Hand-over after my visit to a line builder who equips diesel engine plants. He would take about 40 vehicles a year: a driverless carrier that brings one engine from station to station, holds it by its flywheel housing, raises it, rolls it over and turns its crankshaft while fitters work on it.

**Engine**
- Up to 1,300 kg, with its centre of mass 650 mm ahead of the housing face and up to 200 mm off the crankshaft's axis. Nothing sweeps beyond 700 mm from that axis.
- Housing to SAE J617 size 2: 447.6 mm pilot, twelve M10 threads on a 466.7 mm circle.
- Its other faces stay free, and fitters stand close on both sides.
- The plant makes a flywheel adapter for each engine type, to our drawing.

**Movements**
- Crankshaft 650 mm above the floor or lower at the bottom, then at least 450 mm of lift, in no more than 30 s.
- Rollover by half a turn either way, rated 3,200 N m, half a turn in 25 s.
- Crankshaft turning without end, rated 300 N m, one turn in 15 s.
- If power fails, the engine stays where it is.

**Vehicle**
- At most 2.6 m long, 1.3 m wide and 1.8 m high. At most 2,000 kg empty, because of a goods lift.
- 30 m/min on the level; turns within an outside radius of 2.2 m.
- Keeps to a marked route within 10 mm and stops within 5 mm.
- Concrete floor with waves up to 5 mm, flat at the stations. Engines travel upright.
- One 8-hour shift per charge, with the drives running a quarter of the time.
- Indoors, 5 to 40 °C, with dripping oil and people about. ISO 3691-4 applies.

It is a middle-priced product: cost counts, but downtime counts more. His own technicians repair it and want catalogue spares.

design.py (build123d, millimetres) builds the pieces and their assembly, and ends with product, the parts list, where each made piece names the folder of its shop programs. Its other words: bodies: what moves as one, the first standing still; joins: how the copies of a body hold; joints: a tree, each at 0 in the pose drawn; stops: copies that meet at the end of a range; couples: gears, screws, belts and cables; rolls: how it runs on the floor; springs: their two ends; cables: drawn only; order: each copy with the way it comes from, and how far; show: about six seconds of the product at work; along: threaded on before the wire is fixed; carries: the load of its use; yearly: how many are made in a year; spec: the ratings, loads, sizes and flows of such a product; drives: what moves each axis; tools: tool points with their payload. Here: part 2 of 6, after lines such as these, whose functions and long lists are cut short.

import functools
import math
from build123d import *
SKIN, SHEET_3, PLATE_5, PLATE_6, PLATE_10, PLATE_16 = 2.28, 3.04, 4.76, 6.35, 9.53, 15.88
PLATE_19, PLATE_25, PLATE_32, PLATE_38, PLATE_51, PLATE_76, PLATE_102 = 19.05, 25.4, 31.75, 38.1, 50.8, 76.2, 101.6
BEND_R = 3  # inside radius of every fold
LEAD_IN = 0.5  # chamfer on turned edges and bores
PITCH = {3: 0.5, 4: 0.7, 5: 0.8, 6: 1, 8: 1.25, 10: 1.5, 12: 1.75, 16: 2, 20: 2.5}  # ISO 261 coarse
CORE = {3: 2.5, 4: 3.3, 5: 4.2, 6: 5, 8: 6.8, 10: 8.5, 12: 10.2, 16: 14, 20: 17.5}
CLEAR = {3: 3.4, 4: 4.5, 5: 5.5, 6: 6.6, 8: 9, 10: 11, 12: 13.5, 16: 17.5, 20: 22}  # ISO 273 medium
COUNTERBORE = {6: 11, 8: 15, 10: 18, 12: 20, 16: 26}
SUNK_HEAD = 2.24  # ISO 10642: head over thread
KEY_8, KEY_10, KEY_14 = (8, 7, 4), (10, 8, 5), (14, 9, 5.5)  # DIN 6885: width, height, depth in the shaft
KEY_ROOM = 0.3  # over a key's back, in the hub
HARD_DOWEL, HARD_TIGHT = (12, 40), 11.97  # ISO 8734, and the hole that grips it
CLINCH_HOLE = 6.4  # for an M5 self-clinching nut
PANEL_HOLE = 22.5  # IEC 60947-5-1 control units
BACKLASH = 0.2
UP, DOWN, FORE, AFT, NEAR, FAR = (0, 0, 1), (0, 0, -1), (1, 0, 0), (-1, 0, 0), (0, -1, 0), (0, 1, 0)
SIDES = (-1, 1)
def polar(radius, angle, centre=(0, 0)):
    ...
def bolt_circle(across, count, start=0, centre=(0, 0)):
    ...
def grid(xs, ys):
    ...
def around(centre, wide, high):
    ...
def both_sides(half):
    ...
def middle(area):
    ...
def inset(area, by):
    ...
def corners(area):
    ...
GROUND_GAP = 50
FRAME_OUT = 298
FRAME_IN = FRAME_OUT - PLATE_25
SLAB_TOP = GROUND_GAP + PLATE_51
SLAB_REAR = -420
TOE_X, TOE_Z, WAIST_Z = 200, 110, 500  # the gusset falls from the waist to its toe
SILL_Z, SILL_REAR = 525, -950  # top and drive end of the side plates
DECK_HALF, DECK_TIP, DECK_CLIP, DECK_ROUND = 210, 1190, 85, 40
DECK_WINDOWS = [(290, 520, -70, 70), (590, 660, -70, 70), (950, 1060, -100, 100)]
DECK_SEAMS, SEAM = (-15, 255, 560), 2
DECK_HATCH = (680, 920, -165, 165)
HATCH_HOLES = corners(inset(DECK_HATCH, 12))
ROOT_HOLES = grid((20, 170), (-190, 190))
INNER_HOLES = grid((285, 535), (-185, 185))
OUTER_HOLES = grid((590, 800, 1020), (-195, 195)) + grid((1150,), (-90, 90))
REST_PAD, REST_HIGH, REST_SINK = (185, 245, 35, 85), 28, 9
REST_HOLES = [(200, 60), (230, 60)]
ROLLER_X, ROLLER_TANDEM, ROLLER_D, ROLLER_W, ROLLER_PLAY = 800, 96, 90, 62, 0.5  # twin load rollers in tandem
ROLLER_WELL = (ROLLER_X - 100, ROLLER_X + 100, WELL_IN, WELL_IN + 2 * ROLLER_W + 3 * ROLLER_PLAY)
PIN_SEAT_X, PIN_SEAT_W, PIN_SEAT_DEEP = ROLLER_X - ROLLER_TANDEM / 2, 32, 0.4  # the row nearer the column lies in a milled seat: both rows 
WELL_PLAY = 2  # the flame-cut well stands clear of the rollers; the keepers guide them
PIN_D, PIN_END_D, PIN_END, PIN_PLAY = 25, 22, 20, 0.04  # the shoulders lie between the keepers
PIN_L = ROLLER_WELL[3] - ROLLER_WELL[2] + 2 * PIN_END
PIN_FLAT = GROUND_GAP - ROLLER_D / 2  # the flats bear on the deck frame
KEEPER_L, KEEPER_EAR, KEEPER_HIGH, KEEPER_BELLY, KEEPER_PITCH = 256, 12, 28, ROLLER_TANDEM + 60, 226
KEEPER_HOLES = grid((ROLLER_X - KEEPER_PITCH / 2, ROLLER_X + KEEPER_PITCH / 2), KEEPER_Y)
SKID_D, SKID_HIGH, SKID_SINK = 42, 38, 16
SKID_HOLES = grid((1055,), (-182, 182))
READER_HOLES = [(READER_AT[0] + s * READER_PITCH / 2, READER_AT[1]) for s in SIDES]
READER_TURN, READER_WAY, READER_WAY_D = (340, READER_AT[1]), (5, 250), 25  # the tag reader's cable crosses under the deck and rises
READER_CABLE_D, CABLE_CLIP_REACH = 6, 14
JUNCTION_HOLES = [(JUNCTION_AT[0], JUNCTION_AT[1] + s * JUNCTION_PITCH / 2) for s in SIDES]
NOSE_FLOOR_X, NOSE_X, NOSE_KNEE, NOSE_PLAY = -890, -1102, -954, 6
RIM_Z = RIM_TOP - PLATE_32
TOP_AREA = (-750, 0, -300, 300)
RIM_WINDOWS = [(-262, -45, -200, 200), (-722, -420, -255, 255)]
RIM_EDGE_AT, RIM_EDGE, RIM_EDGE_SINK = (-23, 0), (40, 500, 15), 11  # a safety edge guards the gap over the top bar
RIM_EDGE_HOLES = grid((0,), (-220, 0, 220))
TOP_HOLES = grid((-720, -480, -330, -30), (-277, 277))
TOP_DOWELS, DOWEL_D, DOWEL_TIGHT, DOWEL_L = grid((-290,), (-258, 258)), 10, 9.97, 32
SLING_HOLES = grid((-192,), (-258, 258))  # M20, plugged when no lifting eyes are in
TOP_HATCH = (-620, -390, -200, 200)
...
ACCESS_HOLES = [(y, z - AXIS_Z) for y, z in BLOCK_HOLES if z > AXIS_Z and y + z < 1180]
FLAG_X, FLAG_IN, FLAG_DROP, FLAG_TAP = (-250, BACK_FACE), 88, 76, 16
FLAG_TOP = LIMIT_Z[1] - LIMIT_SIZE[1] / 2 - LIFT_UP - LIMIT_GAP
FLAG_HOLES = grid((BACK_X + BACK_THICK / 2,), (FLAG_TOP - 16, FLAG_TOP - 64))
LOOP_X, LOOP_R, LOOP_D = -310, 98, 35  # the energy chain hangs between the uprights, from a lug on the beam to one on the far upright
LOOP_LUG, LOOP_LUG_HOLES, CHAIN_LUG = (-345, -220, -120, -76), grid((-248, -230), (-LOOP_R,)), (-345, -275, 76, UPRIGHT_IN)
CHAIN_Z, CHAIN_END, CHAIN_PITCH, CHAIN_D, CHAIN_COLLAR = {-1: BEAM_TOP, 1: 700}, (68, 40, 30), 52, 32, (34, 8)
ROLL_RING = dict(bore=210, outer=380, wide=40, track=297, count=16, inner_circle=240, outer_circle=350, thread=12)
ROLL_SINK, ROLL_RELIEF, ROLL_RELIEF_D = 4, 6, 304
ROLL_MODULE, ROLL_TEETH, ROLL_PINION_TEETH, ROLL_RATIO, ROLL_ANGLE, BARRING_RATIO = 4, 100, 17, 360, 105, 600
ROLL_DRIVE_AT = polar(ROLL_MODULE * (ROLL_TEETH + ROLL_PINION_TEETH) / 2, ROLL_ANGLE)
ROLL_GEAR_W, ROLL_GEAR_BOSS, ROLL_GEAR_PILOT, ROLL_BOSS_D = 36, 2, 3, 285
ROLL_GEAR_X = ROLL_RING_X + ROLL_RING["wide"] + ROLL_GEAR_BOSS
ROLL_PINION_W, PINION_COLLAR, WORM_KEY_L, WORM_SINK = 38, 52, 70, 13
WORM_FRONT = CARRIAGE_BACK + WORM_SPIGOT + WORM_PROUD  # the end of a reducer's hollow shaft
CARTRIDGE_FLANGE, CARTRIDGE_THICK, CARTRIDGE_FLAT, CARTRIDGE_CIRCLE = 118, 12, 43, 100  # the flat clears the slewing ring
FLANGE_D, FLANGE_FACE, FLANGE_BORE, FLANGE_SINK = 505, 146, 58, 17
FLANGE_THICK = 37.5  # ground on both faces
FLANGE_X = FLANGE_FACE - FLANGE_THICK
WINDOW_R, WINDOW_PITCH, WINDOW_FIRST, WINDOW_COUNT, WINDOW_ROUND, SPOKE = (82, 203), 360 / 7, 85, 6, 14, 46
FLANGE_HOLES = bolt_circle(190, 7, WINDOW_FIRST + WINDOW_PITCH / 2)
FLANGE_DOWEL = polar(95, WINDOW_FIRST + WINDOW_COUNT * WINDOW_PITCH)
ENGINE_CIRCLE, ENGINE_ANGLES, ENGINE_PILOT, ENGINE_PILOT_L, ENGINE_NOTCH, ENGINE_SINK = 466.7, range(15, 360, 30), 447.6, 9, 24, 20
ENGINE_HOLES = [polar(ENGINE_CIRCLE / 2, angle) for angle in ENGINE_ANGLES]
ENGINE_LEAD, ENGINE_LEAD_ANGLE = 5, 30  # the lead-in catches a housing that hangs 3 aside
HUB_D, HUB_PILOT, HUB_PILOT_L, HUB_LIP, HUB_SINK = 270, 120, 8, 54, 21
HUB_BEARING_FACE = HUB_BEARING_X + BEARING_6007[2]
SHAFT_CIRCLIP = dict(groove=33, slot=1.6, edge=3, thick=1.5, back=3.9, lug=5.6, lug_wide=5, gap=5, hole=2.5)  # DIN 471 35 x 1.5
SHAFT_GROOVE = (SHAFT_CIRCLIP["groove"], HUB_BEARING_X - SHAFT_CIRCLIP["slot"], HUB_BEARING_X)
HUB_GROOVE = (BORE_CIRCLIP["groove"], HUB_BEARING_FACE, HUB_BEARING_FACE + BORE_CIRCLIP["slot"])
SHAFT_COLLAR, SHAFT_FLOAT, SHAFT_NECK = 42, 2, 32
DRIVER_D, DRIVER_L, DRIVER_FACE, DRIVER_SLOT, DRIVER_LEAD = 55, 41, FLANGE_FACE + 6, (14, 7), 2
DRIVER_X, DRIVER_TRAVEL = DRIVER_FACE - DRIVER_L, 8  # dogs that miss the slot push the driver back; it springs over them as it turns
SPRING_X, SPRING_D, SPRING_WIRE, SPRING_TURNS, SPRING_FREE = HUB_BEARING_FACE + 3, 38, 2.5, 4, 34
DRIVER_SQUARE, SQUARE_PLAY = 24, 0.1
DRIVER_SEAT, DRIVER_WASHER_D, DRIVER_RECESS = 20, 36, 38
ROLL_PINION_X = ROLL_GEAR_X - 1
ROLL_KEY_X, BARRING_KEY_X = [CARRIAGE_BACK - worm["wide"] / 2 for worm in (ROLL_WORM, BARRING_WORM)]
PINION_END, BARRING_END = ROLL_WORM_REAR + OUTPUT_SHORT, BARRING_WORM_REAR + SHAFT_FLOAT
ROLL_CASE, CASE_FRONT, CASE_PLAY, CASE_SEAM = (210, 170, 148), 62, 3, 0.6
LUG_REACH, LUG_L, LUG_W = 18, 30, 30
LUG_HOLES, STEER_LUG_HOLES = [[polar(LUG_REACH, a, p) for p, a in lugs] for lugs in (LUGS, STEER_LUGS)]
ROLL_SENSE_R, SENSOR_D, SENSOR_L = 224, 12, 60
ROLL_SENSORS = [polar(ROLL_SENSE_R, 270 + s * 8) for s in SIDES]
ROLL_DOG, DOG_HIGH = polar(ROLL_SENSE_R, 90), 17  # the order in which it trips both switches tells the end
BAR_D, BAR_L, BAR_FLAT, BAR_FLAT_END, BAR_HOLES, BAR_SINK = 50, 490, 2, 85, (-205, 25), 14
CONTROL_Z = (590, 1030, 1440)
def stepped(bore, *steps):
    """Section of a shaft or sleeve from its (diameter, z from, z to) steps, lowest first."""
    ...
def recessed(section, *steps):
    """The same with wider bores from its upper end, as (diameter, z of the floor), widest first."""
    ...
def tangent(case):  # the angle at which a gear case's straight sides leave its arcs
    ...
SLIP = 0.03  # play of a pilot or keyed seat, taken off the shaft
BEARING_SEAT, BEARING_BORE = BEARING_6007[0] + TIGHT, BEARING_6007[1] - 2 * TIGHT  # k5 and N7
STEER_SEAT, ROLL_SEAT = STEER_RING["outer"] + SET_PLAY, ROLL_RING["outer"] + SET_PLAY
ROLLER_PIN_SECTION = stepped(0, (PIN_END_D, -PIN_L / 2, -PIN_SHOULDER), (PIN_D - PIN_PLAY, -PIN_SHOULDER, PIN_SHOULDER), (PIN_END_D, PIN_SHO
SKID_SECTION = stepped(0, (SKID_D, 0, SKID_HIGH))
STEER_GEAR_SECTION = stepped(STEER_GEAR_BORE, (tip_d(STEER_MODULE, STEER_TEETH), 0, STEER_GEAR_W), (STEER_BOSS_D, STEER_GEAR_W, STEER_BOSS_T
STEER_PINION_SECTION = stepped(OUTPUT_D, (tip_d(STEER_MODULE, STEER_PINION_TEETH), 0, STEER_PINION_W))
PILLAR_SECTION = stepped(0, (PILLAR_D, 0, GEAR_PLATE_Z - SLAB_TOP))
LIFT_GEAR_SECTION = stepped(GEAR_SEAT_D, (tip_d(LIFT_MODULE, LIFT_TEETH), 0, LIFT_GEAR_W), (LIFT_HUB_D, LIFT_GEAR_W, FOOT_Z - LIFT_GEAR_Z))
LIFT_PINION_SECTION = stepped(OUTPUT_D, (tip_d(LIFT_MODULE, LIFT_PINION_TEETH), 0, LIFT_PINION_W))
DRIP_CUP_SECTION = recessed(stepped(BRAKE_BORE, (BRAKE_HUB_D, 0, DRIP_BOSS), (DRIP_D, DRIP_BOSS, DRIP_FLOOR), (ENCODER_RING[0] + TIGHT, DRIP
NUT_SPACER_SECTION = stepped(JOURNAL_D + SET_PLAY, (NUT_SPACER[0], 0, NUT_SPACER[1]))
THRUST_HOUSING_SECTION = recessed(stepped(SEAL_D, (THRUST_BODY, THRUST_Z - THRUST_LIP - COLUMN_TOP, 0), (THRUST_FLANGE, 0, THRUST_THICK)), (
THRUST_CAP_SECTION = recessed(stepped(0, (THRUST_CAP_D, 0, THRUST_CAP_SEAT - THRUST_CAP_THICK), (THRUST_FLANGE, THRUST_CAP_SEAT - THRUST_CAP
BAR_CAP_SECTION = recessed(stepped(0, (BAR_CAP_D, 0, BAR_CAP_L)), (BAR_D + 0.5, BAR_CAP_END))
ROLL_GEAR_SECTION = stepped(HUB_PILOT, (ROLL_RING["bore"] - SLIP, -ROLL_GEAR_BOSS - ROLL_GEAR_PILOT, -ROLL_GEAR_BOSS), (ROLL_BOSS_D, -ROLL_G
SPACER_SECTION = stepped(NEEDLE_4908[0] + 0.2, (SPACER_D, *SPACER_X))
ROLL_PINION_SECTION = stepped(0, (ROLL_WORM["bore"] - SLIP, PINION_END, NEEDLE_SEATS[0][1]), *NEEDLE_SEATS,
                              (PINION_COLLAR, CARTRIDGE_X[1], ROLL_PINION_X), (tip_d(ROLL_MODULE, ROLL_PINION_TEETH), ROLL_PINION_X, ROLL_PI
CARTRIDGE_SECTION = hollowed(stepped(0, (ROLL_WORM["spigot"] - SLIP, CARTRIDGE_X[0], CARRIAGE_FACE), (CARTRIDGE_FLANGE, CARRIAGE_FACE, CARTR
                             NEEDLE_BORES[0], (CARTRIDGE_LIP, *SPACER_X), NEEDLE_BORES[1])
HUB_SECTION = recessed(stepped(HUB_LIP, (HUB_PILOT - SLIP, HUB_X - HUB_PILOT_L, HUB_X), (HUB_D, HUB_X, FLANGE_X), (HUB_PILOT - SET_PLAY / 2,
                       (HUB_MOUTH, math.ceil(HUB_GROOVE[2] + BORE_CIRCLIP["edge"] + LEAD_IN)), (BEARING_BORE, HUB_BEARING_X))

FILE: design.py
BARRING_SEAT = (BEARING_SEAT, math.floor(SHAFT_GROOVE[1] - SHAFT_CIRCLIP["edge"] - LEAD_IN), HUB_BEARING_FACE)
BARRING_SHAFT_SECTION = stepped(0, (BARRING_WORM["bore"] - SLIP, BARRING_END, WORM_FRONT + SHAFT_FLOAT), (SHAFT_NECK, WORM_FRONT + SHAFT_FLOAT, BARRING_SEAT[1]), BARRING_SEAT,
                                (SHAFT_COLLAR, BARRING_SEAT[2], SPRING_X), (SHAFT_NECK, SPRING_X, DRIVER_X + DRIVER_SEAT))
DRIVER_SECTION = recessed(stepped(DRIVER_SQUARE, (DRIVER_D, DRIVER_X, DRIVER_FACE)), (DRIVER_RECESS, DRIVER_X + DRIVER_SEAT))


# ---- Places. Each gives the frame in which a plate or unit is drawn.
def level(z, at=(0, 0), turn=0):
    return Pos(*at, z) * Rot(0, 0, turn)


def beneath(z, at=(0, 0)):
    return Pos(*at, z) * Rot(180, 0, 0)


def side(y):  # x along the vehicle, y up, z toward the near side
    return Plane((0, y, 0), FORE, NEAR).location


def wall(s, inner, thick):  # a plate on side s whose inner face lies so far from the middle
    return side(-inner if s < 0 else inner + thick)


def cross(x):  # x across the vehicle, y up, z toward the deck's tip
    return Plane((x, 0, 0), FAR, FORE).location


def rear(x):  # y up, z toward the drive end
    return Plane((x, 0, 0), NEAR, AFT).location


def head(x, at=(0, 0), turn=0):
    return cross(x) * Pos(at[0], AXIS_Z + at[1]) * Rot(0, 0, turn)


def axle(y):  # on the drive wheel's axle, z toward the motor
    return Plane((STEER_AT[0], y, WHEEL_D / 2), FORE, FAR).location


def meshing(angle, teeth, pinion_teeth):  # the turn that puts a pinion's gap on its wheel's tooth
    return angle + 180 + (180 + angle * teeth) / pinion_teeth


def worm_flange(worm):  # in the reducer's frame
    return Plane((worm["size"], worm["input"], -worm["wide"] / 2), AFT, FAR)


def worm_holes(worm, at=(0, 0), turn=0):
    return [polar(worm["circle"] / 2, angle + turn, at) for angle in worm["angles"]]


def worm_dowel(worm, at=(0, 0), turn=0):
    return polar(worm["circle"] / 2, worm["dowel"] + turn, at)


def cartridge_holes(at=(0, 0), turn=0):
    return [polar(CARTRIDGE_CIRCLE / 2, angle + turn, at) for angle in range(-90, 91, 45)]


def case_port(case, s, z):  # on the outside of a gear case's straight side
    angle = 90 - s * (90 - tangent(case))
    return Plane((*polar((case[0] + case[1]) / 2, angle, (0, case[2] / 2)), z), UP, (*polar(1, angle), 0))


FLIP = Rot(180, 0, 0)
FACE = Plane((CONSOLE_KNEE, CONSOLE_OUT, CONSOLE_Z[0]), (*polar(1, CONSOLE_ANGLE), 0), (*polar(1, CONSOLE_ANGLE - 90), 0))
COWL_STOP_AT = polar(COWL_STOP_DOWN, 270 - COWL_LEAN, COWL_LINE[2])
COWL_STOP = Plane((COWL_STOP_AT[0], COWL_STOP_Y, COWL_STOP_AT[1]), NEAR, (-math.cos(math.radians(COWL_LEAN)), 0, math.sin(math.radians(COWL_LEAN))))
RAILS = [Plane((RAIL_X, s * RAIL_Y, RAIL_Z), (0, 0, -s), FORE).location for s in SIDES]
STEER_DRIVE, STEER_TURN = level(DRIVE_TOP, STEER_DRIVE_AT, STEER_ANGLE + 180), meshing(STEER_ANGLE, STEER_TEETH, STEER_PINION_TEETH)
STEER_MOTOR = STEER_DRIVE * Pos(0, 0, STEER_REDUCER["long"])
LIFT_DRIVE, LIFT_TURN = level(GEAR_PLATE_TOP, LIFT_DRIVE_AT, 270), meshing(LIFT_ANGLE, LIFT_TEETH, LIFT_PINION_TEETH)
LIFT_MOTOR = LIFT_DRIVE * Pos(0, 0, LIFT_REDUCER["long"])
ROLL_DRIVE, ROLL_TURN = head(CARRIAGE_BACK, ROLL_DRIVE_AT, 180), meshing(ROLL_ANGLE, ROLL_TEETH, ROLL_PINION_TEETH)
BARRING_DRIVE = head(CARRIAGE_BACK)
ROLL_WORM_HOLES, WORM_DOWELS = worm_holes(ROLL_WORM, ROLL_DRIVE_AT, 180), [worm_dowel(ROLL_WORM, ROLL_DRIVE_AT, 180), worm_dowel(BARRING_WORM)]
ROLL_MOTOR, BARRING_INPUT = ROLL_DRIVE * worm_flange(ROLL_WORM).location, BARRING_DRIVE * worm_flange(BARRING_WORM).location
BARRING_MOTOR = BARRING_INPUT * Rot(0, 0, -90)  # its plug looks aft
WHEEL_DRIVE = axle(LEG_OUT) * Rot(0, 0, 270)
TRACTION_MOTOR = WHEEL_DRIVE * Pos(0, 0, HUB_DRIVE["thick"])
CASTORS = [level(CASTOR_HIGH, (CASTOR_AT[0], s * CASTOR_AT[1])) for s in SIDES]
SHELF_RIBS = [Plane((x - s * PLATE_10 / 2, 0, 0), (0, s, 0), (s, 0, 0)).location for s in SIDES for x in SHELF_RIB_X]
BATTERIES = [level(SHELF_TOP, (BATTERY_AT[0], s * BATTERY_AT[1]), 90 + 90 * s) for s in SIDES]
STEER_GUARD = level(STEER_CASE_Z, STEER_AT, STEER_ANGLE - 90)
READER_RUN = Vector(READER_WAY) - Vector(READER_TURN)
CABLE_CLIPS = [Plane(Vector(*READER_TURN, GROUND_GAP) + READER_RUN * share, READER_RUN.cross(Vector(DOWN)), DOWN).location * Pos(-CABLE_CLIP_REACH, 0) for share in (0.12, 0.5, 0.88)]
CABLE_CLIP_HOLES = [(clip.position.X, clip.position.Y) for clip in CABLE_CLIPS]
FLASHERS = [level(LID_TOP, (FLASHER_AT[0], s * FLASHER_AT[1])) for s in SIDES]
GUARD_SEATS = [Plane(((xa + xb) / 2, (ya + yb) / 2, PLATE_25 / 2), UP, (yb - ya, xa - xb, 0)) for (xa, ya), (xb, yb) in zip(GUARD_LINE[::2], GUARD_LINE[1::2])]
GUARD_PORT = Plane((GUARD_LINE[2][0] + GUARD_OUT, LIFT_DRIVE_AT[1], LIFT_GEAR_Z + LIFT_GEAR_W / 2 - GEAR_PLATE_Z), UP, FORE)
ROLL_PORT, STEER_PORT = case_port(ROLL_CASE, 1, ROLL_GEAR_X + ROLL_GEAR_W / 2 - CARRIAGE_FACE), case_port(STEER_CASE, -1, STEER_GEAR_Z + STEER_GEAR_W / 2 - STEER_CASE_Z)
LIMITS = [side(UPRIGHT_IN - PLATE_6) * Pos(LIMIT_X, z) for z in LIMIT_Z]


# ---- Features that many pieces share
LOW = (Align.CENTER, Align.CENTER, Align.MIN)
HIGH = (Align.CENTER, Align.CENTER, Align.MAX)


def panel(area, radius=0, plane=Plane.XY):
    with BuildSketch(plane) as sketch:
        with Locations(middle(area)):
            Rectangle(area[1] - area[0], area[3] - area[2])
        if radius:
            fillet(sketch.vertices(), radius)
    return sketch.sketch


def outline(points, radius=0, plane=Plane.XY, rounded=lambda corner: True):
    with BuildSketch(plane) as sketch:
        with BuildLine():
            Polyline(*points, close=True)
        make_face()
        if radius:
            fillet([v for v in sketch.vertices() if rounded(v)], radius)
    return sketch.sketch


def left_of(points, by):
    ways = [(Vector(b) - Vector(a)).normalized() for a, b in zip(points, points[1:])]
    lefts = [Vector(-w.Y, w.X) for w in (ways[0], *ways, ways[-1])]
    return [Vector(p) + (a + b) * (by / (1 + a.dot(b))) for p, a, b in zip(points, lefts, lefts[1:])]


def folded(points, thick, plane=Plane.XY):
    """Section of a sheet whose outer face follows the points and folds to the left."""
    inner = left_of(points, thick)
    with BuildSketch(plane) as sketch:
        with BuildLine():
            FilletPolyline(*points, radius=BEND_R + thick)
            FilletPolyline(*inner, radius=BEND_R)
            Line(points[0], inner[0])
            Line(points[-1], inner[-1])
        make_face()
    return sketch.sketch


def chamfered(section):
    """A turned section (radius, z; counter-clockwise) with a lead-in on each square outside corner."""
    points = []
    for before, corner, after in zip(section[-1:] + section[:-1], section, section[1:] + section[:1]):
        a, b = Vector(corner) - Vector(before), Vector(after) - Vector(corner)
        size, a, b = min(LEAD_IN, 0.6 * a.length, 0.6 * b.length), a.normalized(), b.normalized()
        square = corner[0] > 0 and a.cross(b).Z > 0.99
        points += [(p.X, p.Y) for p in (Vector(corner) - a * size, Vector(corner) + b * size)] if square else [corner]
    return points


def turned(section):
    return outline(chamfered(section), plane=Plane.XZ)


def holes(places, d, plane=Plane.XY, depth=None):
    with Locations(*[plane.location * Pos(*p) for p in places]):
        Hole(d / 2, depth)


def blind_taps(places, d, depth, plane):
    holes(places, d, plane, depth)
    holes(places, CORE[d], plane, depth + 3 * PITCH[d])


def counterbores(places, d, depth, plane):
    with Locations(*[plane.location * Pos(*p) for p in places]):
        CounterBoreHole(CLEAR[d] / 2, COUNTERBORE[d] / 2, depth)


def countersinks(places, d, top):
    with Locations(*[(*p, top) for p in places]):
        CounterSinkHole(CLEAR[d] / 2, SUNK_HEAD * d / 2, counter_sink_angle=90)


def seat(place, d, z, depth, plane=Plane.XY):
    """A bored seat that opens upward at z, with its lead-in."""
    with Locations(plane.location * Pos(*place, z)):
        Cylinder(d / 2, depth, align=HIGH, mode=Mode.SUBTRACT)
        Cone(d / 2 - LEAD_IN, d / 2 + LEAD_IN, 2 * LEAD_IN, align=HIGH, mode=Mode.SUBTRACT)


def shaft_keyway(key, long, shaft, z):
    with BuildSketch(Plane((shaft / 2 - key[2], 0, z), UP, FORE)) as sketch:
        SlotOverall(long, key[0])
    extrude(sketch.sketch, key[1], mode=Mode.SUBTRACT)


def hub_keyway(key, bore):
    extrude(panel((0, bore / 2 + key[1] - key[2] + KEY_ROOM, -key[0] / 2, key[0] / 2)), 200, both=True, mode=Mode.SUBTRACT)


def slots(places, size, plane, depth):
    with BuildSketch(plane) as sketch:
        with Locations(*places):
            SlotOverall(*size)
    extrude(sketch.sketch, -depth, mode=Mode.SUBTRACT)


def tooth_gaps(module, teeth, z=0):
    """The gaps of a 20 degree involute spur gear with a tooth on +x."""
    pitch, pressure = module * teeth / 2, math.radians(20)
    base, root, beyond = pitch * math.cos(pressure), pitch - 1.25 * module, pitch + 1.4 * module

    def half_gap(r):
        roll = math.acos(min(base / r, 1))
        return math.degrees((math.pi * module / 2 + BACKLASH) / (2 * pitch) + math.tan(roll) - roll - math.tan(pressure) + pressure)

    start = max(base, root)
    radii = [start + (beyond - start) * (k / 4) ** 1.5 for k in range(5)]
    with BuildSketch() as gap:
        with BuildLine():
            for s in SIDES:
                Spline(*[polar(r, s * half_gap(r)) for r in radii])
                if start > root:
                    Line(polar(root, s * half_gap(start)), polar(start, s * half_gap(start)))
            for r in (root, beyond):
                Line(polar(r, -half_gap(r)), polar(r, half_gap(r)))
        make_face()
        if start > root + module / 2:  # the hob's tip radius shows on a small pinion
            fillet(gap.vertices().sort_by(Axis.X)[:2], 0.5 * module)
    with BuildSketch(Plane.XY.offset(z)) as gaps:
        with PolarLocations(0, teeth, 180 / teeth):
            add(gap.sketch)
    return gaps.sketch


def box_section(wide, high, thick, plane=Plane.XY):
    with BuildSketch(plane) as sketch:
        RectangleRounded(wide, high, 1.5 * thick)
        RectangleRounded(wide - 2 * thick, high - 2 * thick, 0.5 * thick, mode=Mode.SUBTRACT)
    return sketch.sketch


def underside(places):
    return [(x, -y) for x, y in places]


def shifted(places, by):
    return [(x + by[0], y + by[1]) for x, y in places]


def mirrored(places, s):
    return [(x, s * y) for x, y in places]


BELOW = Plane((0, 0, 0), FORE, DOWN)
DECK_END = [(DECK_TIP - DECK_CLIP, DECK_HALF), (DECK_TIP, DECK_HALF - DECK_CLIP)]
COVER_HOLES = ROOT_HOLES + INNER_HOLES + OUTER_HOLES + HATCH_HOLES


def at_tip(corner):
    return corner.X >= DECK_TIP - DECK_CLIP - 1


# ---- Chassis weldment
def make_deck_frame():
    with BuildPart() as frame:
        extrude(outline(both_sides([(SLAB_REAR, FRAME_IN), (TOE_X, FRAME_IN), (TOE_X, DECK_HALF), *DECK_END]), DECK_ROUND, rounded=at_tip), PLATE_51, dir=UP)
        for window in DECK_WINDOWS:
            extrude(panel(window, 30), PLATE_51, mode=Mode.SUBTRACT)
        for s in SIDES:
            extrude(panel((*ROLLER_WELL[:2], *sorted((s * (ROLLER_WELL[2] - WELL_PLAY), s * (ROLLER_WELL[3] + WELL_PLAY)))), 4), PLATE_51, mode=Mode.SUBTRACT)
        with Locations((PIN_SEAT_X, 0)):
            Box(PIN_SEAT_W, 2 * DECK_HALF, PIN_SEAT_DEEP, align=LOW, mode=Mode.SUBTRACT)
        top = Plane.XY.offset(PLATE_51)
        holes([SCREW_AT], GEAR_WINDOW)
        holes([READER_WAY], READER_WAY_D)
        holes(BUFFER_AT, CLEAR[10])
        blind_taps(COVER_HOLES, 5, 14, top)
        blind_taps(REST_HOLES, 6, 14, top)
        blind_taps(PILLAR_HOLES, 12, PILLAR_TAP, top)
        holes(GEAR_DOWELS, HARD_TIGHT, top, PULL_DOWEL_DEEP + 6)
        blind_taps(underside(KEEPER_HOLES), 10, 22, BELOW)
        blind_taps(underside(SKID_HOLES), 12, 24, BELOW)
        blind_taps(underside(READER_HOLES + CABLE_CLIP_HOLES + BELLY_HOLES), 5, 14, BELOW)
    return frame.part


def make_belly_cover():
    with BuildPart() as cover:
        with Locations(SCREW_AT):
            Cylinder(BELLY_D / 2, SKIN, align=LOW)
        holes(BELLY_HOLES, CLEAR[5])
    return cover.part


def make_side_plate():
    with BuildPart() as plate:
        extrude(outline([(SILL_REAR, GROUND_GAP), (TOE_X, GROUND_GAP), (TOE_X, TOE_Z), (0, WAIST_Z), (0, SILL_Z), (SILL_REAR, SILL_Z)]), PLATE_25, dir=UP)
        holes(CABINET_HOLES + RIB_FOOT_HOLES, 10)
        holes(SKIRT_HOLES + CAP_HOLES + SILL_HOLES + NOSE_HOLES + JUNCTION_HOLES, 5)
    return plate.part


def make_upright():
    with BuildPart() as upright:
        extrude(box_section(UPRIGHT, UPRIGHT, UPRIGHT_WALL), RIM_Z - SLAB_TOP)
        holes([(0, z - SLAB_TOP) for z in CONTROL_Z], 6, Plane((-UPRIGHT / 2, 0, 0), NEAR, AFT), 2 * UPRIGHT_WALL)
        holes([(0, UPRIGHT)], VENT_D, Plane((-UPRIGHT / 2, 0, 0), NEAR, AFT), 2 * UPRIGHT_WALL)  # vent
    return upright.part


def make_cross_tie():
    with BuildPart() as tie:
        extrude(box_section(*TIE_SIZE, TIE_WALL), UPRIGHT_IN, both=True)
        holes([(0, 0)], VENT_D, Plane((0, -TIE_SIZE[1] / 2, 0), FORE, NEAR), 2 * TIE_WALL)  # vent
    return tie.part


def make_rail_pad():
    with BuildPart() as pad:
        extrude(panel((-PAD_L / 2, PAD_L / 2, -PAD_W / 2, PAD_W / 2)), PLATE_19)
        extrude(panel((-PAD_L, PAD_L, -PAD_W, RAIL_W / 2), plane=Plane.XY.offset(PLATE_19)), -PAD_SEAT, mode=Mode.SUBTRACT)  # the rail lies against the shoulder
        holes(grid(RAIL_HOLES, (0,)), 12)
    return pad.part


def post(*faces):
    with BuildPart() as bar:
        Box(POST, POST, RIM_Z - SILL_Z, align=LOW)
        for way in faces:
            blind_taps([(z - SILL_Z, 0) for z in POST_Z], 5, POST_THREAD, Plane(Vector(way) * POST / 2, UP, way))
    return bar.part


def make_post():
    return post(NEAR)


def make_corner_post():
    return post(NEAR, AFT)


def make_top_rim():
    with BuildPart() as rim:
        extrude(panel(TOP_AREA, 4), PLATE_32)
        for window in RIM_WINDOWS:
            extrude(panel(window, 12), PLATE_32, mode=Mode.SUBTRACT)
        blind_taps(TOP_HOLES, 10, 20, Plane.XY.offset(PLATE_32))
        blind_taps(underside(shifted(RIM_EDGE_HOLES, RIM_EDGE_AT)), 5, 12, BELOW)
        holes(SLING_HOLES, 20)
        holes(TOP_DOWELS, DOWEL_TIGHT)
    return rim.part


def reducer_holes(reducer, at, turn=0):
    return bolt_circle(reducer["circle"], 4, 45 + turn, at)


def ring_holes(ring, which, at=(0, 0)):
    return bolt_circle(ring[which + "_circle"], ring["count"], 0, at)


def make_drive_plate():  # drawn with its underside up
    with BuildPart() as plate:
        extrude(panel(DRIVE_PLATE, 4), PLATE_25)
        holes([STEER_AT], DRIVE_OPENING)
        holes(DRIVE_HOLES, CLEAR[10])
        holes(underside(STEER_PEGS), HARD_TIGHT)
        seat(STEER_AT, STEER_SEAT, PLATE_25, RING_SINK)
        seat(*underside([STEER_DRIVE_AT]), STEER_REDUCER["nose"], PLATE_25, PLATE_25)
        holes(ring_holes(STEER_RING, "outer", STEER_AT), STEER_RING["thread"])
        holes(underside(reducer_holes(STEER_REDUCER, STEER_DRIVE_AT, STEER_ANGLE)), CLEAR[8])
        holes(underside(STEER_SENSORS), SENSOR_D + 0.5)
        holes(underside(STEER_LUG_HOLES), 6)
    return plate.part


def make_ledge():
    with BuildPart() as bar:
        extrude(panel((SILL_REAR, UPRIGHT_REAR, -POST / 2, POST / 2)), POST)
        holes([(x, 0) for x, y in DRIVE_HOLES if y > 0], 10)
    return bar.part


def make_buffer_post():
    high = BUFFER_Z[0] - SLAB_TOP
    with BuildPart() as bar:
        Cylinder(BUFFER_POST_D / 2, high, align=LOW)
        for end in (BELOW, Plane.XY.offset(high)):
            blind_taps([(0, 0)], 10, BUFFER_TAP, end)
    return bar.part


def make_buffer_boss():
    with BuildPart() as bar:
        Cylinder(BUFFER_POST_D / 2, RIM_Z - BUFFER_Z[1], align=LOW)
        blind_taps([(0, 0)], 10, BUFFER_TAP, BELOW)
    return bar.part


def make_nose_floor():
    front = NOSE_X + SKIN + NOSE_PLAY
    with BuildPart() as floor:
        extrude(outline(both_sides([(NOSE_FLOOR_X, FRAME_IN), (front + FRAME_IN - NOSE_HALF + NOSE_PLAY, FRAME_IN), (front, NOSE_HALF - NOSE_PLAY)])), PLATE_10, dir=UP)
        holes(around(SCANNER_AT, SCANNER_PITCH, SCANNER_PITCH), CLEAR[5])
        holes(TAPE_HOLES, 5)
        holes([NOSE_WAY], NOSE_WAY_D)
    return floor.part


def make_switch_plate():
    with BuildPart() as plate:
        extrude(panel(LIMIT_PLATE, 4), PLATE_6)
        holes([(LIMIT_X + s * LIMIT_PITCH / 2, 0) for s in SIDES], 5)
    return plate.part


# ---- Deck
def make_roller_pin():
    with BuildPart() as pin:
        revolve(turned(ROLLER_PIN_SECTION), Axis.Z)
        with Locations(*[(PIN_FLAT + PIN_D / 2, 0, s * PIN_L / 2) for s in SIDES]):
            Box(PIN_D, 2 * PIN_D, 2 * (PIN_END + ROLLER_PLAY), mode=Mode.SUBTRACT)
    return pin.part


def make_keeper():
    ear, belly = KEEPER_L / 2, KEEPER_BELLY / 2
    with BuildPart() as keeper:
        extrude(outline([(-ear, 0), (-ear, -KEEPER_EAR), (-belly - 5, -KEEPER_EAR), (-belly + 10, -KEEPER_HIGH), (belly - 10, -KEEPER_HIGH), (belly + 5, -KEEPER_EAR), (ear, -KEEPER_EAR), (ear, 0)]), PLATE_19, dir=UP)
        with BuildSketch():
            with Locations(*[(s * ROLLER_TANDEM / 2, PIN_END_D / 2 - PIN_FLAT) for s in SIDES]):
                SlotOverall(2 * PIN_END_D + 0.4, PIN_END_D + 0.4, 90)
        extrude(amount=PLATE_19, mode=Mode.SUBTRACT)
        holes(grid((-KEEPER_PITCH / 2, KEEPER_PITCH / 2), (PLATE_19 / 2,)), CLEAR[10], Plane.XZ)
    return keeper.part


def make_skid():
    with BuildPart() as skid:
        revolve(turned(SKID_SECTION), Axis.Z)
        counterbores([(0, 0)], 12, SKID_SINK, Plane.XY.offset(SKID_HIGH))
    return skid.part

def make_root_cover():
    with BuildPart() as cover:
        extrude(outline(both_sides([(DECK_SEAMS[0], FRAME_IN - 12), (TOE_X, FRAME_IN - 12), (TOE_X, DECK_HALF), (DECK_SEAMS[1], DECK_HALF)])), PLATE_5, dir=UP)
        extrude(panel((DECK_SEAMS[0] - 10, READER_WAY[0] + READER_WAY_D, READER_WAY[1] - READER_WAY_D, FRAME_OUT), 5), PLATE_5, mode=Mode.SUBTRACT)
        countersinks(ROOT_HOLES, 5, PLATE_5)
        holes(REST_HOLES, CLEAR[6])
    return cover.part


def make_inner_cover():
    with BuildPart() as cover:
        extrude(panel((DECK_SEAMS[1] + SEAM, DECK_SEAMS[2], -DECK_HALF, DECK_HALF), 2), PLATE_5)
        countersinks(INNER_HOLES, 5, PLATE_5)
    return cover.part


def make_outer_cover():
    with BuildPart() as cover:
        extrude(outline(both_sides([(DECK_SEAMS[2] + SEAM, DECK_HALF), *DECK_END]), DECK_ROUND, rounded=at_tip), PLATE_5, dir=UP)
        extrude(panel(inset(DECK_HATCH, -SEAM), 12), PLATE_5, mode=Mode.SUBTRACT)
        countersinks(OUTER_HOLES, 5, PLATE_5)
    return cover.part


def make_roller_hatch():
    with BuildPart() as hatch:
        extrude(panel(DECK_HATCH, 10), PLATE_5)
        countersinks(HATCH_HOLES, 5, PLATE_5)
    return hatch.part


def make_rest_pad():
    with BuildPart() as pad:
        extrude(panel(REST_PAD, 6), REST_HIGH)
        counterbores(REST_HOLES, 6, REST_SINK, Plane.XY.offset(REST_HIGH))
    return pad.part


# ---- Steering
def make_steering_gear():
    with BuildPart() as gear:
        revolve(turned(STEER_GEAR_SECTION), Axis.Z)
        extrude(tooth_gaps(STEER_MODULE, STEER_TEETH), STEER_GEAR_W, dir=UP, mode=Mode.SUBTRACT)
        counterbores(ring_holes(STEER_RING, "inner"), 10, STEER_SINK, BELOW)
        holes(FORK_HOLES, 10)
        holes([STEER_DOG], HARD_TIGHT)
    return gear.part


def keyed_gear(section, module, teeth, wide, key):
    with BuildPart() as gear:
        revolve(turned(section), Axis.Z)
        extrude(tooth_gaps(module, teeth), wide, dir=UP, mode=Mode.SUBTRACT)
        hub_keyway(key, 2 * section[0][0])
    return gear.part


def make_steering_pinion():
    return keyed_gear(STEER_PINION_SECTION, STEER_MODULE, STEER_PINION_TEETH, STEER_PINION_W, KEY_8)


def end_washer(d, screw):
    with BuildPart() as washer:
        Cylinder(d / 2, WASHER_THICK, align=LOW)
        Hole(CLEAR[screw] / 2)
    return washer.part


def make_end_washer():
    return end_washer(WASHER_D, 8)


def make_fork_top():
    with BuildPart() as top:
        Cylinder(FORK_TOP_D / 2, PLATE_19, align=LOW)
        holes([(0, 0)], FORK_WAY)
        holes(FORK_HOLES, CLEAR[10])
    return top.part


def make_fork_leg():
    with BuildPart() as leg:
        with BuildSketch():
            Circle(LEG_R)
            Rectangle(2 * LEG_R, FORK_Z - WHEEL_D / 2, align=(Align.CENTER, Align.MAX))
        extrude(amount=PLATE_25)
        seat((0, 0), HUB_DRIVE["body"], PLATE_25, PLATE_25)
        holes(bolt_circle(HUB_DRIVE["circle"], 4), 12)
        holes([(0, WHEEL_D / 2 - LEG_WAY)], LEG_WAY_D)
    return leg.part


def make_fork_rib():
    with BuildPart() as rib:
        extrude(outline([(12, 0), (0, -12), (0, -RIB_DROP), (12, -RIB_DROP), (RIB_REACH, -12), (RIB_REACH, 0)]), PLATE_10, dir=UP)
    return rib.part


# ---- Lift
def make_gear_plate():
    with BuildPart() as plate:
        extrude(outline(GEAR_PLATE, 15), PLATE_25, dir=UP)
        seat(SCREW_AT, BEARING_6208[1], PLATE_25, PLATE_25)
        seat(LIFT_DRIVE_AT, LIFT_REDUCER["nose"], PLATE_25, PLATE_25)
        holes(reducer_holes(LIFT_REDUCER, LIFT_DRIVE_AT), CLEAR[8])
        holes(PILLAR_HOLES, CLEAR[12])
        holes(GEAR_DOWELS, PULL_DOWEL[0])
        holes(shifted(BRAKE_HOLES, SCREW_AT), 6)
        holes(ENCODER_HOLES, CLEAR[5])
        for edge in GUARD_SEATS:
            blind_taps([(0, 0)], 5, 10, edge)
    return plate.part


def make_gear_guard():
    with BuildPart() as sheet:
        extrude(folded(left_of(GUARD_LINE, -GUARD_OUT), SKIN, Plane.XY.offset(GUARD_FOOT)), PLATE_25 - GUARD_FOOT, dir=UP)
        holes([(0, 0)], GREASE_PORT_D, GUARD_PORT, 2 * SKIN)
        for edge in GUARD_SEATS:
            holes([(0, 0)], CLEAR[5], edge, 2 * SKIN)
    return sheet.part


def make_pillar():
    with BuildPart() as pillar:
        revolve(turned(PILLAR_SECTION), Axis.Z)
        Hole(CLEAR[12] / 2)
    return pillar.part


def make_lift_gear():
    return keyed_gear(LIFT_GEAR_SECTION, LIFT_MODULE, LIFT_TEETH, LIFT_GEAR_W, KEY_10)


def make_lift_pinion():
    return keyed_gear(LIFT_PINION_SECTION, LIFT_MODULE, LIFT_PINION_TEETH, LIFT_PINION_W, KEY_8)


def make_lift_washer():
    return end_washer(LIFT_WASHER_D, 10)


def make_encoder_post():
    high = ENCODER_Z - GEAR_PLATE_TOP
    with BuildPart() as bar:
        Box(POST, POST, high, align=LOW)
        for end in (BELOW, Plane.XY.offset(high)):
            blind_taps(along_y(ENCODER_PITCH), 5, 16, end)
    return bar.part


def make_drip_cup():
    with BuildPart() as cup:
        revolve(turned(DRIP_CUP_SECTION), Axis.Z)
    return cup.part


def make_top_plate():
    with BuildPart() as plate:
        extrude(panel(TOP_AREA, 4), PLATE_19)
        extrude(panel(TOP_OPENING, 20), PLATE_19, mode=Mode.SUBTRACT)
        holes([SCREW_AT], THRUST_WAY)
        holes(shifted(THRUST_HOLES, SCREW_AT), 8)
        holes(TOP_HOLES, CLEAR[10])
        holes(SLING_HOLES, CLEAR[20])
        holes(TOP_DOWELS, DOWEL_D)
        holes(TOP_HATCH_HOLES, 5)
        holes(TOP_STUDS, STUD_D)
    return plate.part


def make_top_hatch():
    with BuildPart() as hatch:
        extrude(panel(TOP_HATCH, 8), PLATE_5)
        countersinks(TOP_HATCH_HOLES, 5, PLATE_5)
    return hatch.part


def make_thrust_housing():
    with BuildPart() as housing:
        revolve(turned(THRUST_HOUSING_SECTION), Axis.Z)
        holes(THRUST_HOLES, THRUST_CLEAR)
    return housing.part


def make_nut_spacer():
    with BuildPart() as spacer:
        revolve(turned(NUT_SPACER_SECTION), Axis.Z)
    return spacer.part


def make_thrust_cap():
    with BuildPart() as cap:
        revolve(turned(THRUST_CAP_SECTION), Axis.Z)
        holes([(0, 0)], 6)  # for the grease nipple
        holes(THRUST_HOLES, THRUST_CLEAR)
    return cap.part


# ---- Carriage weldment
def make_carriage_plate():
    with BuildPart() as plate:
        extrude(outline(CARRIAGE_PLAN, 6), PLATE_32, dir=UP)
        face = Plane.XY.offset(PLATE_32)
        holes([(0, 0)], BARRING_WORM["spigot"])
        seat((0, 0), ROLL_SEAT, PLATE_32, ROLL_SINK)
        holes([(0, 0)], ROLL_RELIEF_D, face, ROLL_RELIEF)
        seat(ROLL_DRIVE_AT, ROLL_WORM["spigot"], PLATE_32, PLATE_32)
        holes(cartridge_holes(ROLL_DRIVE_AT, ROLL_ANGLE), 8)
        holes(ring_holes(ROLL_RING, "outer"), ROLL_RING["thread"])
        holes(worm_holes(BARRING_WORM), CLEAR[BARRING_WORM["thread"]])
        counterbores(ROLL_WORM_HOLES, ROLL_WORM["thread"], WORM_SINK, face)
        holes(WORM_DOWELS, DOWEL_TIGHT)
        holes(ACCESS_HOLES, ACCESS_D)
        holes(LUG_HOLES, 6)
        blind_taps([(-y, PLATE_32 / 2) for y in BAR_HOLES], 10, 22, Plane((0, CARRIAGE_TOP, 0), AFT, FAR))
    return plate.part


def make_carriage_web():
    with BuildPart() as web:
        extrude(outline([(BACK_FACE, BACK_Z[0]), (BACK_FACE + 20, BACK_Z[0]), (CARRIAGE_BACK, WEB_Z[0]), (CARRIAGE_BACK, WEB_Z[1]), (BACK_FACE + 15, BACK_Z[1]), (BACK_FACE, BACK_Z[1])]), PLATE_16, dir=UP)
    return web.part


FLAG_SEAT = Plane((BACK_IN, 0, -BACK_X), UP, AFT)  # the far back bar's inner edge


def on_side(places, s):
    return [(y, z) for y, z in places if s * y > 0]


def back_bar(s):
    foot, shoulder, waist = BACK_FOOT
    plan = [(CARRIAGE_HALF, BACK_Z[0]), (CARRIAGE_HALF, BACK_Z[1]), (BACK_IN, BACK_Z[1]), (BACK_IN, waist), (foot, shoulder), (foot, BACK_Z[0])]
    with BuildPart() as bar:
        extrude(outline([(s * y, z) for y, z in plan]), BACK_THICK, dir=UP)
        counterbores(on_side(BLOCK_HOLES, s), BLOCK_THREAD, BLOCK_SINK, Plane.XY.offset(BACK_THICK))
        holes(on_side(BEAM_HOLES, s), CLEAR[16])
        holes(on_side(BEAM_DOWELS, s), HARD_DOWEL[0])
    return bar.part


def make_near_back_bar():
    return back_bar(-1)


def make_far_back_bar():
    with BuildPart() as bar:
        add(back_bar(1))
        blind_taps(FLAG_HOLES, 6, FLAG_TAP, FLAG_SEAT)
    return bar.part


BEAM_EARS = Plane((BACK_X, 0, 0), FAR, FORE)


def make_nut_beam():
    with BuildPart() as beam:
        extrude(panel((BEAM_REAR, BEAM_FRONT, -BACK_IN, BACK_IN), plane=Plane.XY.offset(BEAM_Z)), PLATE_76)
        for s in SIDES:
            extrude(panel((*sorted((s * BEAM_NECK, s * BACK_IN)), BEAM_Z, BEAM_TOP), plane=BEAM_EARS), BEAM_FRONT - BACK_X, mode=Mode.SUBTRACT)
        seat(SCREW_AT, NUT_D, -BEAM_Z, PLATE_76, BELOW)
        blind_taps(shifted(NUT_HOLES, SCREW_AT), 10, 26, BELOW.offset(-BEAM_Z))
        blind_taps(BEAM_HOLES, 16, BEAM_TAP, BEAM_EARS)
        holes(BEAM_DOWELS, HARD_TIGHT, BEAM_EARS, BEAM_DOWEL_DEEP + 6)
        blind_taps(LOOP_LUG_HOLES, 6, 14, Plane.XY.offset(BEAM_TOP))
    return beam.part


def make_lift_flag():
    with BuildPart() as flag:
        extrude(folded([(BACK_IN, FLAG_TOP - FLAG_DROP), (BACK_IN, FLAG_TOP), (FLAG_IN, FLAG_TOP)], SHEET_3, Plane.YZ.offset(FLAG_X[0])), FLAG_X[1] - FLAG_X[0], dir=FORE)
        holes(FLAG_HOLES, CLEAR[6], Plane.XZ.offset(-BACK_IN), 2 * SHEET_3)
    return flag.part


def chain_lug(area, s):
    with BuildPart() as lug:
        extrude(panel(area), PLATE_5)
        holes([(LOOP_X, s * LOOP_R)], CHAIN_COLLAR[0] + 1)
        holes([(LOOP_X + k * CHAIN_PITCH / 2, s * LOOP_R) for k in SIDES], CLEAR[5])
    return lug.part


def make_loop_lug():
    with BuildPart() as lug:
        add(chain_lug(LOOP_LUG, -1))
        holes(LOOP_LUG_HOLES, CLEAR[6])
    return lug.part


def make_chain_lug():
    return chain_lug(CHAIN_LUG, 1)


def make_top_bar():
    with BuildPart() as bar:
        Cylinder(BAR_D / 2, BAR_L)
        extrude(panel((-BAR_D, BAR_D, -BAR_D, BAR_FLAT - BAR_D / 2), plane=Plane.XY.offset(-BAR_L / 2)), BAR_L / 2 + BAR_FLAT_END, mode=Mode.SUBTRACT)
        counterbores([(z, 0) for z in BAR_HOLES], 10, BAR_SINK, Plane((0, BAR_D / 2, 0), UP, FAR))
        blind_taps([(0, 0)], 6, 14, Plane.XY.offset(BAR_L / 2))
    return bar.part


def make_bar_cap():
    with BuildPart() as cap:
        revolve(turned(BAR_CAP_SECTION), Axis.Z)
        Hole(CLEAR[6] / 2)
    return cap.part


# ---- Rollover and barring
def make_rollover_gear():
    with BuildPart() as gear:
        revolve(turned(ROLL_GEAR_SECTION), Axis.Z)
        extrude(tooth_gaps(ROLL_MODULE, ROLL_TEETH), ROLL_GEAR_W, dir=UP, mode=Mode.SUBTRACT)
        holes(ring_holes(ROLL_RING, "inner"), CLEAR[12])
    return gear.part


def make_rollover_pinion():
    with BuildPart() as pinion:
        revolve(turned(ROLL_PINION_SECTION), Axis.Z)
        extrude(tooth_gaps(ROLL_MODULE, ROLL_PINION_TEETH, ROLL_PINION_X), ROLL_PINION_W, dir=UP, mode=Mode.SUBTRACT)
        shaft_keyway(ROLL_WORM["key"], WORM_KEY_L, ROLL_WORM["bore"], ROLL_KEY_X)
        blind_taps([(0, 0)], 10, 22, BELOW.offset(-PINION_END))
    return pinion.part


def make_pinion_cartridge():
    with BuildPart() as cartridge:
        revolve(turned(CARTRIDGE_SECTION), Axis.Z)
        extrude(panel((-CARTRIDGE_FLANGE, -CARTRIDGE_FLAT, -CARTRIDGE_FLANGE, CARTRIDGE_FLANGE), plane=Plane.XY.offset(CARRIAGE_FACE)), CARTRIDGE_THICK, mode=Mode.SUBTRACT)
        holes(cartridge_holes(), CLEAR[8])
    return cartridge.part


def make_pinion_spacer():
    with BuildPart() as spacer:
        revolve(turned(SPACER_SECTION), Axis.Z)
    return spacer.part


def make_hub():
    with BuildPart() as hub:
        revolve(turned(HUB_SECTION), Axis.Z)
        revolve(outline(stepped(HUB_LIP, HUB_GROOVE), plane=Plane.XZ), Axis.Z, mode=Mode.SUBTRACT)
        counterbores(ring_holes(ROLL_RING, "inner"), 12, HUB_SINK, Plane.XY.offset(FLANGE_X))
        holes(FLANGE_HOLES, 16)
        holes([FLANGE_DOWEL], DOWEL_TIGHT)
    return hub.part


def make_flange():
    with BuildPart() as flange:
        Cylinder(FLANGE_D / 2, FLANGE_THICK - ENGINE_PILOT_L, align=LOW)
        Cylinder(ENGINE_PILOT / 2, FLANGE_THICK - ENGINE_LEAD, align=LOW)
        with Locations((0, 0, FLANGE_THICK)):
            Cone(ENGINE_PILOT / 2, ENGINE_PILOT / 2 - ENGINE_LEAD * math.tan(math.radians(ENGINE_LEAD_ANGLE)), ENGINE_LEAD, align=HIGH)
        with BuildSketch(mode=Mode.PRIVATE) as window:
            with BuildLine():
                Polyline((0, 0), *[polar(FLANGE_D, s * WINDOW_PITCH / 2) for s in SIDES], close=True)
            make_face()
            with PolarLocations(0, 2, -WINDOW_PITCH / 2, 2 * WINDOW_PITCH):
                Rectangle(2 * FLANGE_D, SPOKE, mode=Mode.SUBTRACT)
            Circle(WINDOW_R[1], mode=Mode.INTERSECT)
            Circle(WINDOW_R[0], mode=Mode.SUBTRACT)
            fillet(window.vertices().sort_by(Axis.X)[:2], WINDOW_ROUND)
            fillet(window.vertices().sort_by(Axis.X)[-2:], 2 * WINDOW_ROUND)
        with BuildSketch():
            with PolarLocations(0, WINDOW_COUNT, WINDOW_FIRST, WINDOW_COUNT * WINDOW_PITCH):
                add(window.sketch)
        extrude(amount=FLANGE_THICK, mode=Mode.SUBTRACT)
        holes([(0, 0)], FLANGE_BORE)
        seat((0, 0), HUB_PILOT, 0, HUB_PILOT_L, BELOW)
        counterbores(FLANGE_HOLES, 16, FLANGE_SINK, Plane.XY.offset(FLANGE_THICK))
        with BuildSketch():
            with PolarLocations(FLANGE_D / 2, len(ENGINE_ANGLES), ENGINE_ANGLES[0]):
                SlotCenterToCenter(FLANGE_D - ENGINE_CIRCLE, ENGINE_NOTCH)
        extrude(amount=ENGINE_SINK, mode=Mode.SUBTRACT)
        holes(ENGINE_HOLES, CLEAR[10])
        holes([FLANGE_DOWEL], DOWEL_D)
        blind_taps(underside([ROLL_DOG]), 8, 19, BELOW)
    return flange.part


def make_barring_shaft():
    with BuildPart() as shaft:
        revolve(turned(BARRING_SHAFT_SECTION), Axis.Z)
        revolve(outline(stepped(SHAFT_GROOVE[0], (SHAFT_COLLAR, *SHAFT_GROOVE[1:])), plane=Plane.XZ), Axis.Z, mode=Mode.SUBTRACT)
        shaft_keyway(BARRING_WORM["key"], WORM_KEY_L, BARRING_WORM["bore"], BARRING_KEY_X)
        with Locations((0, 0, DRIVER_X - DRIVER_TRAVEL)):
            with PolarLocations((DRIVER_SQUARE - SQUARE_PLAY) / 2, 4):
                Box(SHAFT_NECK, SHAFT_NECK, DRIVER_SEAT + DRIVER_TRAVEL, align=(Align.MIN, Align.CENTER, Align.MIN), mode=Mode.SUBTRACT)
        blind_taps([(0, 0)], 6, 16, Plane.XY.offset(DRIVER_X + DRIVER_SEAT))
    return shaft.part


def make_barring_driver():
    with BuildPart() as driver:
        revolve(turned(DRIVER_SECTION), Axis.Z)
        Box(DRIVER_SQUARE, DRIVER_SQUARE, DRIVER_FACE, align=LOW, mode=Mode.SUBTRACT)
        flank = [(DRIVER_SLOT[0] / 2, DRIVER_FACE - DRIVER_SLOT[1]), (DRIVER_SLOT[0] / 2, DRIVER_FACE - DRIVER_LEAD), (DRIVER_SLOT[0] / 2 + DRIVER_LEAD, DRIVER_FACE)]
        # The slot takes the two dogs of a flywheel adapter, which is tooling that travels with each type of engine
        extrude(outline(flank + [(-x, z) for x, z in flank[::-1]], plane=Plane.XZ), DRIVER_D, both=True, mode=Mode.SUBTRACT)
    return driver.part


def make_driver_washer():
    return end_washer(DRIVER_WASHER_D, 6)


def case_outline(case, by=0):
    big, small, lobe, angle = case[0] - by, case[1] - by, (0, case[2]), tangent(case)
    with BuildSketch() as sketch:
        with BuildLine():
            lower = ThreePointArc(polar(big, 180 - angle), (0, -big), polar(big, angle))
            upper = ThreePointArc(polar(small, angle, lobe), polar(small, 90, lobe), polar(small, 180 - angle, lobe))
            Line(lower @ 1, upper @ 0)
            Line(upper @ 1, lower @ 0)
        make_face()
    return sketch.sketch


def case_band(case, high, port):
    with BuildPart() as band:
        extrude(case_outline(case), high, dir=UP)
        extrude(case_outline(case, SKIN), high, dir=UP, mode=Mode.SUBTRACT)
        extrude(panel((-CASE_SEAM / 2, CASE_SEAM / 2, -2 * case[0], 0)), high, mode=Mode.SUBTRACT)
        holes([(0, 0)], GREASE_PORT_D, port, 2 * SKIN)
    return band.part


def make_case_band():
    return case_band(ROLL_CASE, CASE_FRONT - CARRIAGE_FACE, ROLL_PORT)


def make_steering_case_band():
    return case_band(STEER_CASE, DRIVE_Z - STEER_CASE_Z, STEER_PORT)


def make_steering_case_floor():
    with BuildPart() as floor:
        extrude(case_outline(STEER_CASE), SKIN, dir=UP)
        holes([(0, 0)], FORK_TOP_D + 2 * STEER_CASE_PLAY)
    return floor.part


def make_case_cover():
    with BuildPart() as cover:
        extrude(case_outline(ROLL_CASE), SKIN, dir=UP)
        extrude(panel((ROLL_SENSORS[0][0] - 16, ROLL_SENSORS[1][0] + 16, ROLL_SENSORS[0][1] - 16, 30 - ROLL_CASE[0]), 8), SKIN)  # ear for the end switches
        holes([(0, 0)], HUB_D + 2 * CASE_PLAY)
        holes(ROLL_SENSORS, SENSOR_D + 0.5)
    return cover.part


def make_case_lug():
    with BuildPart() as lug:
        extrude(panel((0, LUG_L, -LUG_W / 2, LUG_W / 2)), PLATE_5)
        fillet(lug.edges().filter_by(Axis.Z).group_by(Axis.X)[-1], 8)
        holes([(LUG_REACH, 0)], CLEAR[6])
    return lug.part


# ---- Column skin
def rear_panel():
    with BuildPart() as sheet:
        extrude(panel(REAR_PANEL, 1), SKIN)
        holes(grid((CORNER_X, SEAM_X), POST_Z), CLEAR[5])
        holes([POWER_WAY], POWER_WAY_D)
    return sheet.part


def cover_holes(area):
    return corners(inset(area, COVER_EDGE))


COVER_SCREW_HOLES = [p for area in COVERS for p in cover_holes(area)]


def make_near_panel():
    with BuildPart() as sheet:
        add(rear_panel())
        for area in COVERS:
            extrude(panel(inset(area, COVER_LAP), 6), SKIN, mode=Mode.SUBTRACT)
        holes([FAN_AT], FAN - 4)
        holes(FAN_HOLES, CLEAR[4])
        holes(COVER_SCREW_HOLES + CLIP_HOLES, CLINCH_HOLE)
        holes(CONSOLE_TAPS, CLEAR[5])
        holes([LAMP_WAY], LAMP_WAY_D)
        holes([CONSOLE_WAY], CONSOLE_WAY_D)
    return sheet.part


def make_far_panel():
    with BuildPart() as sheet:
        add(rear_panel())
        holes([FAR_LAMP_WAY], LAMP_WAY_D)
    return sheet.part


def make_middle_panel():
    with BuildPart() as sheet:
        extrude(panel(MID_PANEL, 1), SKIN)
        holes(grid((MID_X,), POST_Z) + SILL_HOLES, CLEAR[5])
    return sheet.part


def make_far_middle_panel():
    with BuildPart() as sheet:
        add(make_middle_panel())
        holes([FAR_STOP_AT], PANEL_HOLE)
    return sheet.part


def make_front_strip():
    with BuildPart() as sheet:
        extrude(panel(FRONT_STRIP, 1), SKIN)
        holes(grid((FRONT_X,), POST_Z), CLEAR[5])
    return sheet.part


def make_back_panel():
    with BuildPart() as sheet:
        extrude(panel(BACK_PANEL, 1), SKIN)
        extrude(panel(BACK_OPENING, 20), SKIN, mode=Mode.SUBTRACT)
        holes(grid((-POST_Y, POST_Y), POST_Z[:3]), CLEAR[5])
    return sheet.part


def make_back_door():
    with BuildPart() as sheet:
        extrude(panel(BACK_DOOR, 1), SKIN)
        holes(grid((-POST_Y, POST_Y), POST_Z[3:]), CLEAR[5])
    return sheet.part


def cover(area):
    with BuildPart() as sheet:
        extrude(panel(area, 3), SKIN)
        holes(cover_holes(area), CLEAR[5])
    return sheet.part

def make_lower_cover():
    return cover(LOWER_COVER)


def make_foot_cover():
    return cover(FOOT_COVER)


def make_header_cover():
    return cover(HEADER_COVER)


def make_service_cover():
    return cover(SERVICE_COVER)


def make_upper_cover():
    return cover(UPPER_COVER)


def make_duct_cover():
    return cover(DUCT_COVER)


def make_vent_plate():
    with BuildPart() as sheet:
        extrude(panel(VENT_PLATE, 3), SKIN)
        with BuildSketch():
            with Locations(FAN_AT):
                with GridLocations(0, VENT_PITCH, 1, VENT_SLOTS):
                    SlotOverall(*VENT_SLOT)
        extrude(amount=SKIN, mode=Mode.SUBTRACT)
        holes(FAN_HOLES, CLEAR[4])
    return sheet.part
